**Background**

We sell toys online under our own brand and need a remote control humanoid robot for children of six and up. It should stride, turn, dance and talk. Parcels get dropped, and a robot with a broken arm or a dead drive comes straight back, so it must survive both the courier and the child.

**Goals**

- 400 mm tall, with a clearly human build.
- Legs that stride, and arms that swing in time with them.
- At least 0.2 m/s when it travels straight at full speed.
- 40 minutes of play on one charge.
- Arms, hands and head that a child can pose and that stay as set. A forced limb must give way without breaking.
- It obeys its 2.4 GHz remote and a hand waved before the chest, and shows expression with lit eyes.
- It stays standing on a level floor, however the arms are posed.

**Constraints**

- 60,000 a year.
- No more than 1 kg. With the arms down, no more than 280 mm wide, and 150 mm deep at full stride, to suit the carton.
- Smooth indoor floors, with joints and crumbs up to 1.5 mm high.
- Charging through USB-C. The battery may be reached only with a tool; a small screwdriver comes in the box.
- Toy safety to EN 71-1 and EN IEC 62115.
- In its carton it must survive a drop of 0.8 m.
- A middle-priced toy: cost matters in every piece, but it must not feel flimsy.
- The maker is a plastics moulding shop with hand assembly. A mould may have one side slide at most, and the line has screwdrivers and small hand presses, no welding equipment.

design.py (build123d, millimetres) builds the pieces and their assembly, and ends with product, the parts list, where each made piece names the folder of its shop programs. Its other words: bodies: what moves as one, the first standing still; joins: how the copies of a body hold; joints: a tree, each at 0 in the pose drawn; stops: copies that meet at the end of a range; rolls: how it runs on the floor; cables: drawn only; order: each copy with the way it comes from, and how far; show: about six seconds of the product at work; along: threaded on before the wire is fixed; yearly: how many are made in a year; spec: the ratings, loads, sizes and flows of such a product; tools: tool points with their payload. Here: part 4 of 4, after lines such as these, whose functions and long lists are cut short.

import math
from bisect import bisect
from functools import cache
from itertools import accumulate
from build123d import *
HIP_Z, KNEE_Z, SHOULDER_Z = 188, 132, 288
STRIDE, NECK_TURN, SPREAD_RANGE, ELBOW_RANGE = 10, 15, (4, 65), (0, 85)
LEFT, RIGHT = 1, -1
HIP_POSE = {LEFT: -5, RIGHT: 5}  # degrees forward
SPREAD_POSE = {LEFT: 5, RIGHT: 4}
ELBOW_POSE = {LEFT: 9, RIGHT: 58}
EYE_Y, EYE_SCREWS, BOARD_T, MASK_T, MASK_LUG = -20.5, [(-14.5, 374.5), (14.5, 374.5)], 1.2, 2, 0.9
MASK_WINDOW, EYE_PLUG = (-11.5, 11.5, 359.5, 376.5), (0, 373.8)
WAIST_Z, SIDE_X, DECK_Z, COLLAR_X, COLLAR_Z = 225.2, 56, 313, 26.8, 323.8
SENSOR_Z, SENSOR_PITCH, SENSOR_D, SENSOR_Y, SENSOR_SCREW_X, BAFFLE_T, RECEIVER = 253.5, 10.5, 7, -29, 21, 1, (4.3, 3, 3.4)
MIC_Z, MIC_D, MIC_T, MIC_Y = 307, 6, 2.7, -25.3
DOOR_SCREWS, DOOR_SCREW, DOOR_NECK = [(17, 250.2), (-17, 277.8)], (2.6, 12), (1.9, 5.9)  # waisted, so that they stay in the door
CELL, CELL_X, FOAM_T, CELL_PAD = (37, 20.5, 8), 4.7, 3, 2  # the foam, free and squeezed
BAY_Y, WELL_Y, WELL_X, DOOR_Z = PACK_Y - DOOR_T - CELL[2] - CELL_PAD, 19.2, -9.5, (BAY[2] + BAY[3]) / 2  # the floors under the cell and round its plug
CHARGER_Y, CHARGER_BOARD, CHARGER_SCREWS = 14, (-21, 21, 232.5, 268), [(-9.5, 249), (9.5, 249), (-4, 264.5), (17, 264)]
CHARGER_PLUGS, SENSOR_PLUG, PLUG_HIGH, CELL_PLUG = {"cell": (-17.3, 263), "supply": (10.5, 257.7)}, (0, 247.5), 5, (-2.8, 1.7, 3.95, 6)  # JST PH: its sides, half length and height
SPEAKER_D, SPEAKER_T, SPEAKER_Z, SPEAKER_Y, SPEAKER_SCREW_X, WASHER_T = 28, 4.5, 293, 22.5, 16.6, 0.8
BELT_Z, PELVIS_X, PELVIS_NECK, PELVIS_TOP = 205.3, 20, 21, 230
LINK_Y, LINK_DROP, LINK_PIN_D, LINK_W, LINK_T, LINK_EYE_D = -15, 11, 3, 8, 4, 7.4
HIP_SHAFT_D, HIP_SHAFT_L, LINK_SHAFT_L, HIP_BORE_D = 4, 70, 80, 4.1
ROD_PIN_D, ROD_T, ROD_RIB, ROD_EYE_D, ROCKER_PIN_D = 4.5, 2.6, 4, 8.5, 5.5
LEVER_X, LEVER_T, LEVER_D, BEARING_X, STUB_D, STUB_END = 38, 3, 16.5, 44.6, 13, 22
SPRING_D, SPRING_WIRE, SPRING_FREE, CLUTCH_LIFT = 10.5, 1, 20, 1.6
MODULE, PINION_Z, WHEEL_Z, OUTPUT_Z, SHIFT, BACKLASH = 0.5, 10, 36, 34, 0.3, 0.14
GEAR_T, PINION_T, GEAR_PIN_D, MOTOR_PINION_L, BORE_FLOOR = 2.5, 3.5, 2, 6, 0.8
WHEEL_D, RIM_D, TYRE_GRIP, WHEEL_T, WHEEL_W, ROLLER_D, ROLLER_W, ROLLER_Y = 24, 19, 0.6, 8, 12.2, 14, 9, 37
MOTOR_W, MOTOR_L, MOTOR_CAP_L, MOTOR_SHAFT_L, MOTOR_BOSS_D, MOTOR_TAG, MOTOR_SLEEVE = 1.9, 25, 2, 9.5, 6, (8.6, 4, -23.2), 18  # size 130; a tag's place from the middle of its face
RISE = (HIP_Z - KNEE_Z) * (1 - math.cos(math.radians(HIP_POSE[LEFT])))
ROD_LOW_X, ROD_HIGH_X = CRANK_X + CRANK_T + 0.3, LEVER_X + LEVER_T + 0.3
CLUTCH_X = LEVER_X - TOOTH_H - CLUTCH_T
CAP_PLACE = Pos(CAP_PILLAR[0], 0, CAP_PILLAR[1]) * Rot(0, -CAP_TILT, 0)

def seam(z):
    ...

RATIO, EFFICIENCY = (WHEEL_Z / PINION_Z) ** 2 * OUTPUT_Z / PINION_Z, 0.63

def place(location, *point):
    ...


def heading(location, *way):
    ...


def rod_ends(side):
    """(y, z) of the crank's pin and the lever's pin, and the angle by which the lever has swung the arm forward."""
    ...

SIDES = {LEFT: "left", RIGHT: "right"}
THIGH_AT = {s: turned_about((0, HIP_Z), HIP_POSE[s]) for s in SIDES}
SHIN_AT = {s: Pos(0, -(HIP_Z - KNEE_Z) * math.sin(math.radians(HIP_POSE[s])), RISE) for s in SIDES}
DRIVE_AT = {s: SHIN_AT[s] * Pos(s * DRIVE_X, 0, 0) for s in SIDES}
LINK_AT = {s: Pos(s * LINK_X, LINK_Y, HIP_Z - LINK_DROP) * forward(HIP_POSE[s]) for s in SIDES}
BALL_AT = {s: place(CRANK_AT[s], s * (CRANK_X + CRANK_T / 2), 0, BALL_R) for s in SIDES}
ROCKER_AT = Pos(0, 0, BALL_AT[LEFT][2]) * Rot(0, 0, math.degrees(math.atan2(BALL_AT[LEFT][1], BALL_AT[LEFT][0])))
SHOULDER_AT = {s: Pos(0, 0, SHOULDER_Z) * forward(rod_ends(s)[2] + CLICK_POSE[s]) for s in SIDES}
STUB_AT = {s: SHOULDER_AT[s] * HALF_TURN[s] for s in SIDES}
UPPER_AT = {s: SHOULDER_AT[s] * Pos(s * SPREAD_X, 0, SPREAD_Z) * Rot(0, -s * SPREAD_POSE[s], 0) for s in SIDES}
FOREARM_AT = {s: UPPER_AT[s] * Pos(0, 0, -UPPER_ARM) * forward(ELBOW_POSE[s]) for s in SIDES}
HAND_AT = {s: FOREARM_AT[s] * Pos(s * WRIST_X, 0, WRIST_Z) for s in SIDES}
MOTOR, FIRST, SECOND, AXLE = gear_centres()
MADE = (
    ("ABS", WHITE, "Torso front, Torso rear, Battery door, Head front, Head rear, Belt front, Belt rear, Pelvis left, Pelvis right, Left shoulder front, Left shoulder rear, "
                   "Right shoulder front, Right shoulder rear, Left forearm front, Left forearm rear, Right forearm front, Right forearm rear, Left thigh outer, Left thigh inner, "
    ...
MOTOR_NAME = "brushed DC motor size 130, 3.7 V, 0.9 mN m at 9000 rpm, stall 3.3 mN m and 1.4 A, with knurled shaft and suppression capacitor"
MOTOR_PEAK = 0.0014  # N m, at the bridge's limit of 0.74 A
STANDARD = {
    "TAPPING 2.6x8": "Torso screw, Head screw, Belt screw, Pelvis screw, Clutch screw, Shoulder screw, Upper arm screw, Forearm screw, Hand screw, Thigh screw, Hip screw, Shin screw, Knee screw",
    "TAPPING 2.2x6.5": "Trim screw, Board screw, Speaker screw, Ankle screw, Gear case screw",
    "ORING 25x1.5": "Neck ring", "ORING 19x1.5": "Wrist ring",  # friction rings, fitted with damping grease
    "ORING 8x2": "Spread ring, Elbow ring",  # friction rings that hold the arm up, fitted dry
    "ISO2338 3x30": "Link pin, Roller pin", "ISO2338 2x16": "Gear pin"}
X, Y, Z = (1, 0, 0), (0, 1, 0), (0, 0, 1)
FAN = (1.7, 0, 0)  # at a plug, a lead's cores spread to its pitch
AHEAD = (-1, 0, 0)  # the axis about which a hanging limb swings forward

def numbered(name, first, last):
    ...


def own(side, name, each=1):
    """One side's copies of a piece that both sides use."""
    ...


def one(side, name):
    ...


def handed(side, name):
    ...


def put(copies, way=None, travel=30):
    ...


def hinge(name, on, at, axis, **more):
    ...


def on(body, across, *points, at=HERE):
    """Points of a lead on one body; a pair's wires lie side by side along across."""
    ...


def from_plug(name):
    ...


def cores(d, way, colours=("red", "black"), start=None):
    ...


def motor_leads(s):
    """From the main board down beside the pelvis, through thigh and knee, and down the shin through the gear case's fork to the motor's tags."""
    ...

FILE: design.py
def side_of(s):
    """Bodies, joins, joints and steps of assembly of one side."""
    n, hand = SIDES[s], "Fist" if s == LEFT else "Open hand"
    it, mine = (lambda name: one(s, name)), (lambda name: handed(s, name))
    thigh, shin, shoulder, upper, forearm = (f"{n} {link}" for link in ("thigh", "shin", "shoulder", "upper arm", "forearm"))
    gears, pins, wheels, tyres, ankle_caps, ankle_screws, arm_screws = (own(s, name, 2) for name in ("Compound gear", "Gear pin", "Wheel", "Tyre", "Ankle cap", "Ankle screw", "Upper arm screw"))
    out, inward = (s, 0, 0), (-s, 0, 0)
    low, high, _ = rod_ends(s)
    hip_range = [-STRIDE - HIP_POSE[s], STRIDE - HIP_POSE[s]]
    spread_range, elbow_range = [k - SPREAD_POSE[s] for k in SPREAD_RANGE], [k - ELBOW_POSE[s] for k in ELBOW_RANGE]
    rear, up = heading(FOREARM_AT[s], *Y), heading(FOREARM_AT[s], *Z)
    barrel, back = heading(UPPER_AT[s], *X), heading(UPPER_AT[s], *Y)
    against = lambda way: tuple(-c for c in way)
    return {
        "bodies": {
            thigh: [mine("hip crank"), mine("thigh outer"), mine("thigh inner"), mine("thigh pad"), mine("knee guard"), it("Hip screw"), *own(s, "Thigh screw", 3)],
            f"{n} leg link": [mine("leg link")],
            shin: [mine("shin outer"), mine("shin inner"), mine("instep"), *own(s, "Shin screw", 3), *ankle_caps, *ankle_screws, *pins, *own(s, "Gear case screw", 2),
                   *map(it, ("Link pin", "Outer knee cap", "Inner knee cap", "Knee screw", "Gear case", "Gear lid", "Motor", "Roller pin"))],
            f"{n} wheels": [it("Axle"), it("Axle gear"), *wheels, *tyres],
            f"{n} second gear": [gears[1]], f"{n} first gear": [gears[0]], f"{n} motor": [it("Motor armature"), it("Motor pinion")], f"{n} roller": [it("Roller")],
            f"{n} rod": [it("Arm rod")], f"{n} lever": [it("Shoulder lever")],
            shoulder: [mine("shoulder front"), mine("shoulder rear"), *own(s, "Shoulder screw", 2), *map(it, ("Shoulder stub", "Shoulder cap", "Spring cap", "Clutch screw", "Clutch spring", "Spread ring"))],
            f"{n} clutch": [it("Clutch ring")],
            upper: [*arm_screws, *map(it, ("Upper arm left half", "Upper arm right half", "Elbow ring"))],
            forearm: [mine("forearm front"), mine("forearm rear"), *own(s, "Forearm screw", 3), *map(it, ("Elbow link", "Forearm pad", "Cuff pad"))],
            f"{n} hand": [f"{hand} front-1", f"{hand} rear-1", it("Hand screw"), it("Wrist ring")]},
        "joins": [
            [it("Motor pinion"), it("Motor armature"), "press"], [it("Axle gear"), it("Axle"), "press"],
            *([wheel_copy, it("Axle"), "press"] for wheel_copy in wheels), *([a, b, "press"] for a, b in zip(tyres, wheels)),
            [mine("instep"), mine("shin inner"), "snap"], [mine("knee guard"), mine("thigh inner"), "snap"], [mine("thigh pad"), mine("thigh outer"), "snap"],
            [it("Shoulder cap"), mine("shoulder rear"), "snap"], [it("Forearm pad"), mine("forearm rear"), "snap"], [it("Cuff pad"), mine("forearm rear"), "snap"]],
        "joints": [
            hinge(f"{n} hip", "torso", (s * PELVIS_X, 0, HIP_Z), AHEAD, moves=thigh, range=hip_range, holds_by="load"),  # nothing holds it: the feet's unequal travel swings it
            hinge(f"{n} knee", thigh, place(SHIN_AT[s], s * seam(KNEE_Z), 0, KNEE_Z), AHEAD, moves=shin),  # its range is the hip's, through the leg link
            hinge(f"{n} leg link", "torso", place(LINK_AT[s], s * 4, 0, 0), AHEAD),
            hinge(f"{n} wheels", shin, place(DRIVE_AT[s], 0, *AXLE), X),
            hinge(f"{n} second gear", shin, place(DRIVE_AT[s], PINION_T, *SECOND), X),
            hinge(f"{n} first gear", shin, place(DRIVE_AT[s], 2 * PINION_T, *FIRST), X),
            hinge(f"{n} motor", shin, place(DRIVE_AT[s], MOTOR_W, *MOTOR), X),
            hinge(f"{n} roller", shin, place(DRIVE_AT[s], 0, ROLLER_Y, ROLLER_D / 2 - RISE), X),
            hinge(f"{n} rod", thigh, (s * (ROD_LOW_X + ROD_T / 2), *low), X),
            hinge(f"{n} arm swing", "torso", (s * (BEARING_X + SIDE_X) / 2, 0, SHOULDER_Z), AHEAD, moves=f"{n} lever"),
            hinge(shoulder, f"{n} lever", (s * (BEARING_X + SIDE_X) / 2, 0, SHOULDER_Z), AHEAD, holds_by=[it("Clutch ring"), it("Shoulder lever")]),
            {"name": f"{n} clutch", "type": "slide", "on": shoulder, "moves": f"{n} clutch", "at": (s * CLUTCH_X, 0, SHOULDER_Z), "axis": inward, "range": [0, CLUTCH_LIFT]},
            hinge(f"{n} spread", shoulder, place(UPPER_AT[s], 0, 0, 0), heading(SHOULDER_AT[s], 0, -s, 0), moves=upper, range=spread_range, holds_by=[it("Spread ring"), it("Upper arm left half")]),
            hinge(f"{n} elbow", upper, place(FOREARM_AT[s], 0, 0, 0), against(barrel), moves=forearm, range=elbow_range, holds_by=[it("Elbow ring"), it("Elbow link")]),
            hinge(f"{n} wrist", forearm, place(HAND_AT[s], 0, 0, 0), up, moves=f"{n} hand", holds_by=[it("Wrist ring"), mine("forearm front")])],
        "stops": [
            *({"joint": f"{n} hip", "at": end, "between": [mine("thigh inner"), mine("leg link")]} for end in hip_range),
            *({"joint": f"{n} spread", "at": end, "between": [it(f"Upper arm {half} half"), mine("shoulder front")]} for end, half in zip(spread_range, (SIDES[-s], n))),
            {"joint": f"{n} elbow", "at": elbow_range[0], "between": [it("Elbow link"), it("Upper arm left half")]},
            {"joint": f"{n} elbow", "at": elbow_range[1], "between": [mine("forearm front"), it("Upper arm left half")]}],
        "loops": [
            {"between": [f"{n} leg link", shin], "at": place(SHIN_AT[s], s * seam(KNEE_Z), LINK_Y, KNEE_Z - LINK_DROP), "axis": X},
            {"between": ["rocker", thigh], "type": "slot", "at": BALL_AT[s], "axis": Z, "along": heading(ROCKER_AT, *X)},  # a ball in an open groove
            {"between": [f"{n} rod", f"{n} lever"], "at": (s * (ROD_HIGH_X + ROD_T / 2), *high), "axis": X}],
        "couples": [
            {"follows": f"{n} second gear", "drive": f"{n} wheels", "ratio": -OUTPUT_Z / PINION_Z, "between": [gears[1], it("Axle gear")]},
            {"follows": f"{n} first gear", "drive": f"{n} second gear", "ratio": -WHEEL_Z / PINION_Z, "between": [gears[0], gears[1]]},
            {"follows": f"{n} motor", "drive": f"{n} first gear", "ratio": -WHEEL_Z / PINION_Z, "between": [it("Motor pinion"), gears[0]]}],
        "followers": [{"joint": f"{n} clutch", "between": [it("Clutch ring"), it("Shoulder lever")], "toward": -1}],
        "springs": [{"copy": it("Clutch spring"), "from": [shoulder, (s * STUB_END, 0, SHOULDER_Z)], "to": [f"{n} clutch", (s * CLUTCH_X, 0, SHOULDER_Z)]}],
        "drives": [{"joint": f"{n} wheels", "by": [it("Motor"), it("Motor armature")], "rated": round(0.0009 * RATIO * EFFICIENCY, 3), "peak": round(MOTOR_PEAK * RATIO * EFFICIENCY, 2), "speed": round(9000 * 6 / RATIO, -2)}],
        "order": [
            {"group": f"{n} axle", "steps": [put(it("Axle")), put(it("Axle gear"), X)]},
            {"group": f"{n} drive", "steps": [
                put(it("Gear case")), put(pins, X), put([it("Motor"), it("Motor armature")], AHEAD, 45), put(it("Motor pinion"), X), put(f"@{n} axle", X, 45), put(gears[1], X), put(gears[0], X),
                put(it("Gear lid"), X), put(own(s, "Gear case screw", 2), X), put(wheels[0], X), put(wheels[1], AHEAD), put(tyres[0], X), put(tyres[1], AHEAD)]},
            {"group": f"{n} inner shin", "steps": [put(mine("shin inner")), put(ankle_caps[1], inward), put(ankle_screws[1], out, 45)]},
            {"group": f"{n} leg", "steps": [  # stacked on its outer side; the motor's leads are laid into the open halves
                put(mine("shin outer")), put(ankle_caps[0], out), put(ankle_screws[0], inward, 45), put(it("Outer knee cap"), out, 40), put(f"@{n} drive", inward, 70),
                put(it("Roller pin"), inward, 45), put(it("Roller"), inward, 45), put(it("Link pin"), inward, 45), put(mine("thigh outer"), inward, 60), put(mine("leg link"), inward, 45),
                put(mine("thigh inner"), inward, 50), put(own(s, "Thigh screw", 3), inward, 45), put(f"@{n} inner shin", inward, 70), put(own(s, "Shin screw", 3), inward, 60),
                put(it("Inner knee cap"), inward, 50), put(it("Knee screw"), inward, 50), put(mine("knee guard"), heading(THIGH_AT[s], 0, -1, 0)),
                {"put": [mine("instep")], "path": [(0, -0.7, 22), (0, -45, 26)]}]},
            {"group": f"{n} hand", "steps": [put(f"{hand} front-1"), put(f"{hand} rear-1", rear), put(it("Hand screw"), rear), put(it("Wrist ring"), up, 10)]},
            {"group": f"{n} knuckle", "steps": [put(it("Elbow link")), put(it("Elbow ring"), barrel)]},
            {"group": f"{n} upper arm", "steps": [
                put(it("Upper arm left half")), put(f"@{n} knuckle", against(barrel), 40), put(it("Upper arm right half"), against(barrel), 40),
                put(arm_screws[0], barrel, 45), put(arm_screws[1], against(barrel))]},
            {"group": f"{n} lower arm", "steps": [
                put(mine("forearm front")), put(f"@{n} hand", rear, 50), put(f"@{n} upper arm", rear, 90), put(mine("forearm rear"), rear, 50), put(own(s, "Forearm screw", 3), rear, 40),
                put([it("Forearm pad"), it("Cuff pad")], heading(FOREARM_AT[s], *out))]},
            {"group": f"{n} arm", "steps": [put(mine("shoulder front")), put(f"@{n} lower arm", back, 50), put(it("Spread ring"), back)]},
            {"group": f"{n} clutch", "steps": [
                put(it("Shoulder stub")), put(it("Shoulder lever"), inward, 45), put(it("Clutch ring"), inward), put(it("Clutch spring"), inward), put(it("Spring cap"), inward), put(it("Clutch screw"), inward)]}],
        "leg on": [put(f"@{n} leg", out, 40), put(it("Hip screw"), out), put(mine("thigh pad"), out, 15)],
        "arm on": [put(f"@{n} arm", against(back), 60), put(mine("shoulder rear"), back, 50), put(own(s, "Shoulder screw", 2), back, 45), put(it("Shoulder cap"), heading(STUB_AT[s] * CAP_PLACE, *X))]}


BOTH = {key: [entry for s in SIDES for entry in (side_of(s)[key].items() if key == "bodies" else side_of(s)[key])] for key in side_of(LEFT)}
FRONT, BELOW = (0, -1, 0), (0, 0, -1)

product = {
    "name": "32 walking toy robot",  # without the remote control that is sold with it
    "yearly": 60000,
    "pieces": {
        **{name: {"folder": name.lower().replace(" ", "_"), "material": material, "finish": finish} for material, finish, names in MADE for name in names.split(", ")},
        **{name: {"bought": size} for size, names in STANDARD.items() for name in names.split(", ")},
        **{name: {"bought": f"hardened and ground steel shaft {HIP_SHAFT_D} x {length}, 58 HRC", "material": "bearing steel 100Cr6", "finish": "steel"}
           for name, length in (("Hip shaft", HIP_SHAFT_L), ("Link shaft", LINK_SHAFT_L))},
        "Motor": {"bought": MOTOR_NAME, "material": "steel", "finish": "zinc steel", "grams": 11},
        "Motor armature": {"bought": MOTOR_NAME, "material": "steel", "finish": "steel", "grams": 6},
        "Battery": {"bought": "lithium polymer cell 802035, 3.7 V 0.45 Ah, 8 C, with protection, thermistor and plug", "material": "aluminium", "finish": "aluminium", "grams": 10},
        "Foam pad": {"bought": "self-adhesive foam pad 28 x 16 x 3", "material": "foam", "finish": "black foam", "grams": 0.1},
        "Door screw": {"bought": "captive pan head tapping screw 2.6 x 12, waisted", "material": "steel", "finish": "zinc steel",
                       "threads": [{"male": True, "d": DOOR_SCREW[0], "pitch": -1.17, "from": (0, 0, -DOOR_NECK[1]), "to": (0, 0, -DOOR_SCREW[1])}]},
        "Speaker washer": {"bought": "large washer DIN 9021, 2.7 x 8 x 0.8", "material": "steel", "finish": "zinc steel"},
        "Speaker gasket": {"bought": "self-adhesive foam gasket for a 28 mm speaker, 1 thick", "material": "foam", "finish": "black foam", "grams": 0.02},
        "Speaker": {"bought": "speaker 28 mm, 8 ohm 0.5 W, with leads and plug", "material": "steel", "finish": "zinc steel", "grams": 6},
        "Microphone": {"bought": "electret microphone 6 x 2.7, with leads and plug", "material": "aluminium", "finish": "aluminium", "grams": 0.3}},
    "bodies": {
        "torso": ["Torso front-1"],
        "head": ["Head front-1", "Head rear-1", "Visor-1", "Crest-1", "Left ear-1", "Right ear-1", "Eye mask-1", "Eye board-1", *numbered("Head screw", 1, 3),
                 *numbered("Trim screw", 5, 6), *numbered("Board screw", 11, 12)],
        "rocker": ["Rocker-1"],
        **dict(BOTH["bodies"])},
    "joins": [["Left ear-1", "Head rear-1", "snap"], ["Right ear-1", "Head rear-1", "snap"], ["Buckle-1", "Pelvis left-1", "snap"],
              ["Microphone-1", "Torso front-1", "glue"], ["Foam pad-1", "Battery door-1", "glue"], ["Speaker gasket-1", "Speaker-1", "glue"],
              ["Link shaft-1", "Pelvis left-1", "press"], ["Link shaft-1", "Pelvis right-1", "press"], *BOTH["joins"]],
    "joints": [
        hinge("neck", "torso", (0, 0, DECK_Z), Z, moves="head", range=[-NECK_TURN, NECK_TURN], holds_by=["Neck ring-1", "Head front-1"]),
        {"name": "rocker", "type": "turn-slide", "on": "torso", "moves": "rocker", "at": place(ROCKER_AT, 0, 0, 8), "axis": Z},
        *BOTH["joints"]],
    "stops": [*({"joint": "neck", "at": end, "between": ["Head rear-1", "Torso rear-1"]} for end in (-NECK_TURN, NECK_TURN)), *BOTH["stops"]],
    **{key: BOTH[key] for key in ("loops", "couples", "followers", "springs", "drives")},
    "tools": [{"on": f"{hand} front-1", "at": place(HAND_AT[s], 0, 0, -30), "payload_kg": 0} for s, hand in ((LEFT, "Fist"), (RIGHT, "Open hand"))],  # the hands carry nothing
    "rolls": {"along": FRONT, "wheels": [entry for s, n in SIDES.items() for entry in ([f"{n} wheels", *own(s, "Tyre", 2)], [f"{n} roller", one(s, "Roller")])]},
    # Supply rails
    #   cell, 3.7 V, 1.7 Wh, 3.6 A at most: plug BT1 of the charger board (2 A), resettable fuse, main switch; charged at 5 V and 0.2 A through the USB-C socket
    #   VBAT, 3.7 V, 0.8 A while both feet run and 1.9 A at most (2 x 0.74 A, logic and sound): the supply pair, to the main board; it feeds the bridges and the amplifier
    #   3.3 V, 0.5 A: a regulator behind a boost stage, which holds it down to 2.5 V on VBAT, for the controller, the eyes, the microphone and the gesture sensor
    # Loads
    #   left and right motor, 0.3 A on a level floor and 0.55 A rated: a bridge of the DRV8833 each, which drives, brakes and chops at 0.74 A, by a pair through belt, thigh and shin;
    #     the controller reads each current, ramps starts and stops, and shuts a held motor off after a second; no encoder
    #   speaker, 8 ohm: the PAM8302, by its own pair; microphone: an input of the controller, by its own pair
    #   eyes, 20 mA: a matrix driver, by a four-way lead through the neck; gesture sensor: two outputs and an input of the controller, by a five-way lead
    "cables": [
        *motor_leads(LEFT), *motor_leads(RIGHT),
        *cores(1.3, [*from_plug("supply"), *on("torso", X, (4.5, -7.5, 275)), *on("torso", (0.7, 0.7, -0.2), (5, -6.5, 291)),  # a loop, so that the back can lie beside the chest
                     *on("torso", BELOW, (5.5, 1, 298)), *on("torso", (-0.7, -0.7, -0.2), (6.5, 8.5, 291)), *on("torso", AHEAD, (8, 4, 277), (10, -1.5, 265)),  # half a twist in it takes red to pin 1, VBAT, at both ends
                     *on("torso", -Vector(FAN), *((CHARGER_PLUGS["supply"][0], y, CHARGER_PLUGS["supply"][1]) for y in (CHARGER_Y - 8.5, CHARGER_Y - PLUG_HIGH)))]),
        *cores(0.9, [*from_plug("speaker"), *on("torso", (0.7, 0, 0.7), (-18, -9, 276)),
                     *on("torso", X, (-11.5, -3, 266), (-9.5, -1, 249), (-9, 4, 243), (-9, 9, 249), (-9, 9, 268), (-9.5, 11.5, 281), (-9.5, 16.5, 286.8), (-9.5, SPEAKER_Y - 2.6, 287.5))]),
        *cores(0.8, [*from_plug("microphone"), *on("torso", Z, (-10, -8, 300)), *on("torso", X, (0, -17, MIC_Z - 0.5), (0, MIC_Y + MIC_T, MIC_Z))]),
        *cores(0.8, [*from_plug("eyes"), *on("torso", (0.9, 0.4, 0), (15, -7.5, 299)), *on("torso", (0.7, 0.7, 0), (7, -3, 303.5)), *on("torso", (0.4, 0.9, 0), (3, -1, 310)),
                     *on("head", (0.4, 0.9, 0), (4, 0, 320), (6.8, 0, 332)), *on("head", X, (5, -1, 352), (1, -4, 368)),
                     *on("head", FAN, (0, -11, EYE_PLUG[1]), (0, EYE_Y + BOARD_T + PLUG_HIGH - 1, EYE_PLUG[1]))], ("red", "black", "white", "yellow")),
        *cores(0.8, [*from_plug("sensor")[:1], *on("torso", X, (-4.5, -5.5, 257.5)), *on("torso", FAN, (0, -15, SENSOR_PLUG[1]), (0, SENSOR_Y + BAFFLE_T + BOARD_T + PLUG_HIGH - 1, SENSOR_PLUG[1]))],
               ("black", "white", "yellow", "green", "red"), start=Y),
        *cores(1, [*on("torso", Y, *((CELL_X - CELL[0] / 2 - out, BAY_Y + 4.3, 273.1) for out in (0, 2)), (-18.8, BAY_Y + 4.7, 270.6)), *on("torso", (0, 1.2, -1.2), (-18.5, BAY_Y + 4.2, 265.3)),
                   *on("torso", (0, 0, -1.8), *((CHARGER_PLUGS["cell"][0], CHARGER_Y + BOARD_T + CELL_PLUG[3] + rise, CHARGER_PLUGS["cell"][1]) for rise in (1.5, 0)))], ("red", "black", "yellow"))],
    "order": [
        *BOTH["order"],
        {"group": "head", "steps": [
            put("Head front-1"), put("Crest-1", FRONT), put(numbered("Trim screw", 5, 6), Y, 40), put("Visor-1", Y, 45), put("Eye mask-1", Y, 45), put("Eye board-1", Y, 40),
            put(numbered("Board screw", 11, 12), Y, 40), put("Head rear-1", Y, 50), put(numbered("Head screw", 1, 3), Y, 55), put("Left ear-1", X), put("Right ear-1", AHEAD),
            put("Collar-1", BELOW), put("Neck ring-1", BELOW)]},
        {"group": "chest trim", "steps": [put("Chest band-1"), put("Chest disc-1", Y)]},
        {"group": "chest", "steps": [
            put("Torso front-1"), put("@chest trim", FRONT, 45), put("Belly panel-1", FRONT, 40), put(numbered("Trim screw", 1, 4), Y, 45), put("Microphone-1", Y, 40), put("Sensor baffle-1", Y, 50),
            put("Sensor board-1", Y, 40), put(numbered("Board screw", 5, 6), Y, 40), put("Main board-1", Y, 40), put(numbered("Board screw", 1, 4), Y, 40)]},
        {"group": "speaker", "steps": [put("Speaker-1"), put("Speaker gasket-1", Y, 10)]},
        {"group": "back", "steps": [
            put("Torso rear-1"), put("@speaker", FRONT, 50), put(numbered("Speaker washer", 1, 2), FRONT, 50), put(numbered("Speaker screw", 1, 2), FRONT, 50), put("Charger board-1", FRONT, 50),
            put(numbered("Board screw", 7, 10), FRONT, 50)]},
        {"group": "door", "steps": [put("Battery door-1"), put("Foam pad-1", FRONT, 10)]},
        {"group": "linkage", "steps": [
            put("Hip shaft-1"), put("Left hip crank-1", X, 50), put("Right hip crank-1", AHEAD, 50), put("Rocker-1", Z), put("Arm rod-1", X, 50), put("Arm rod-2", AHEAD, 50)]},
        {"group": "lower body", "steps": [
            put("Pelvis right-1"), put("Link shaft-1", X, 50), put("@linkage", X, 75), put("Pelvis left-1", X, 70), put(numbered("Pelvis screw", 1, 3), X, 40), *BOTH["leg on"],
            put("Belt front-1", FRONT, 50), put("Belt rear-1", Y, 50), put(numbered("Belt screw", 1, 2), Y, 45), put("Buckle-1", FRONT)]},
        put("@chest"), put("@lower body", Y, 70),  # the chest lies face down, and what is laid into it stays there
        *({"put": [f"@{n} clutch"], "path": [(-s * 3.2, 0, 0), (0, 50, 0)]} for s, n in SIDES.items()),
        put("@head", Y, 70), put("@back", Y, 70), put(numbered("Torso screw", 1, 6), Y, 60), *BOTH["arm on"],
        put("Battery-1", Y), put("@door", Y), put(numbered("Door screw", 1, 2), Y)],
    "show": [
        {"light": True, "move": {"neck": NECK_TURN, "left hip": 15, "roll": 20}, "seconds": 0.8},
        {"move": {"neck": -NECK_TURN, "left hip": -5, "roll": 40}, "seconds": 0.8},
        {"move": {"neck": 0, "left hip": 15, "roll": 60}, "seconds": 0.8},
        {"move": {"left hip": 5, "roll": 250, "left elbow": 60, "left spread": 50, "right spread": 50}, "seconds": 1.4},
        {"move": {"left shoulder": 120, "right shoulder": 90, "right elbow": -45, "left wrist": 90, "right wrist": -90}, "seconds": 1.2},
        {"move": {"left hip": 0, "roll": 0, "left shoulder": 0, "right shoulder": 0, "left elbow": 0, "right elbow": 0, "left spread": 0, "right spread": 0, "left wrist": 0, "right wrist": 0}, "seconds": 1.5}],
    "spec": {"grams": 880, "size": [None, None, 400], "volts": 3.7, "watts": 1.9, "run_hours": 0.87},
}
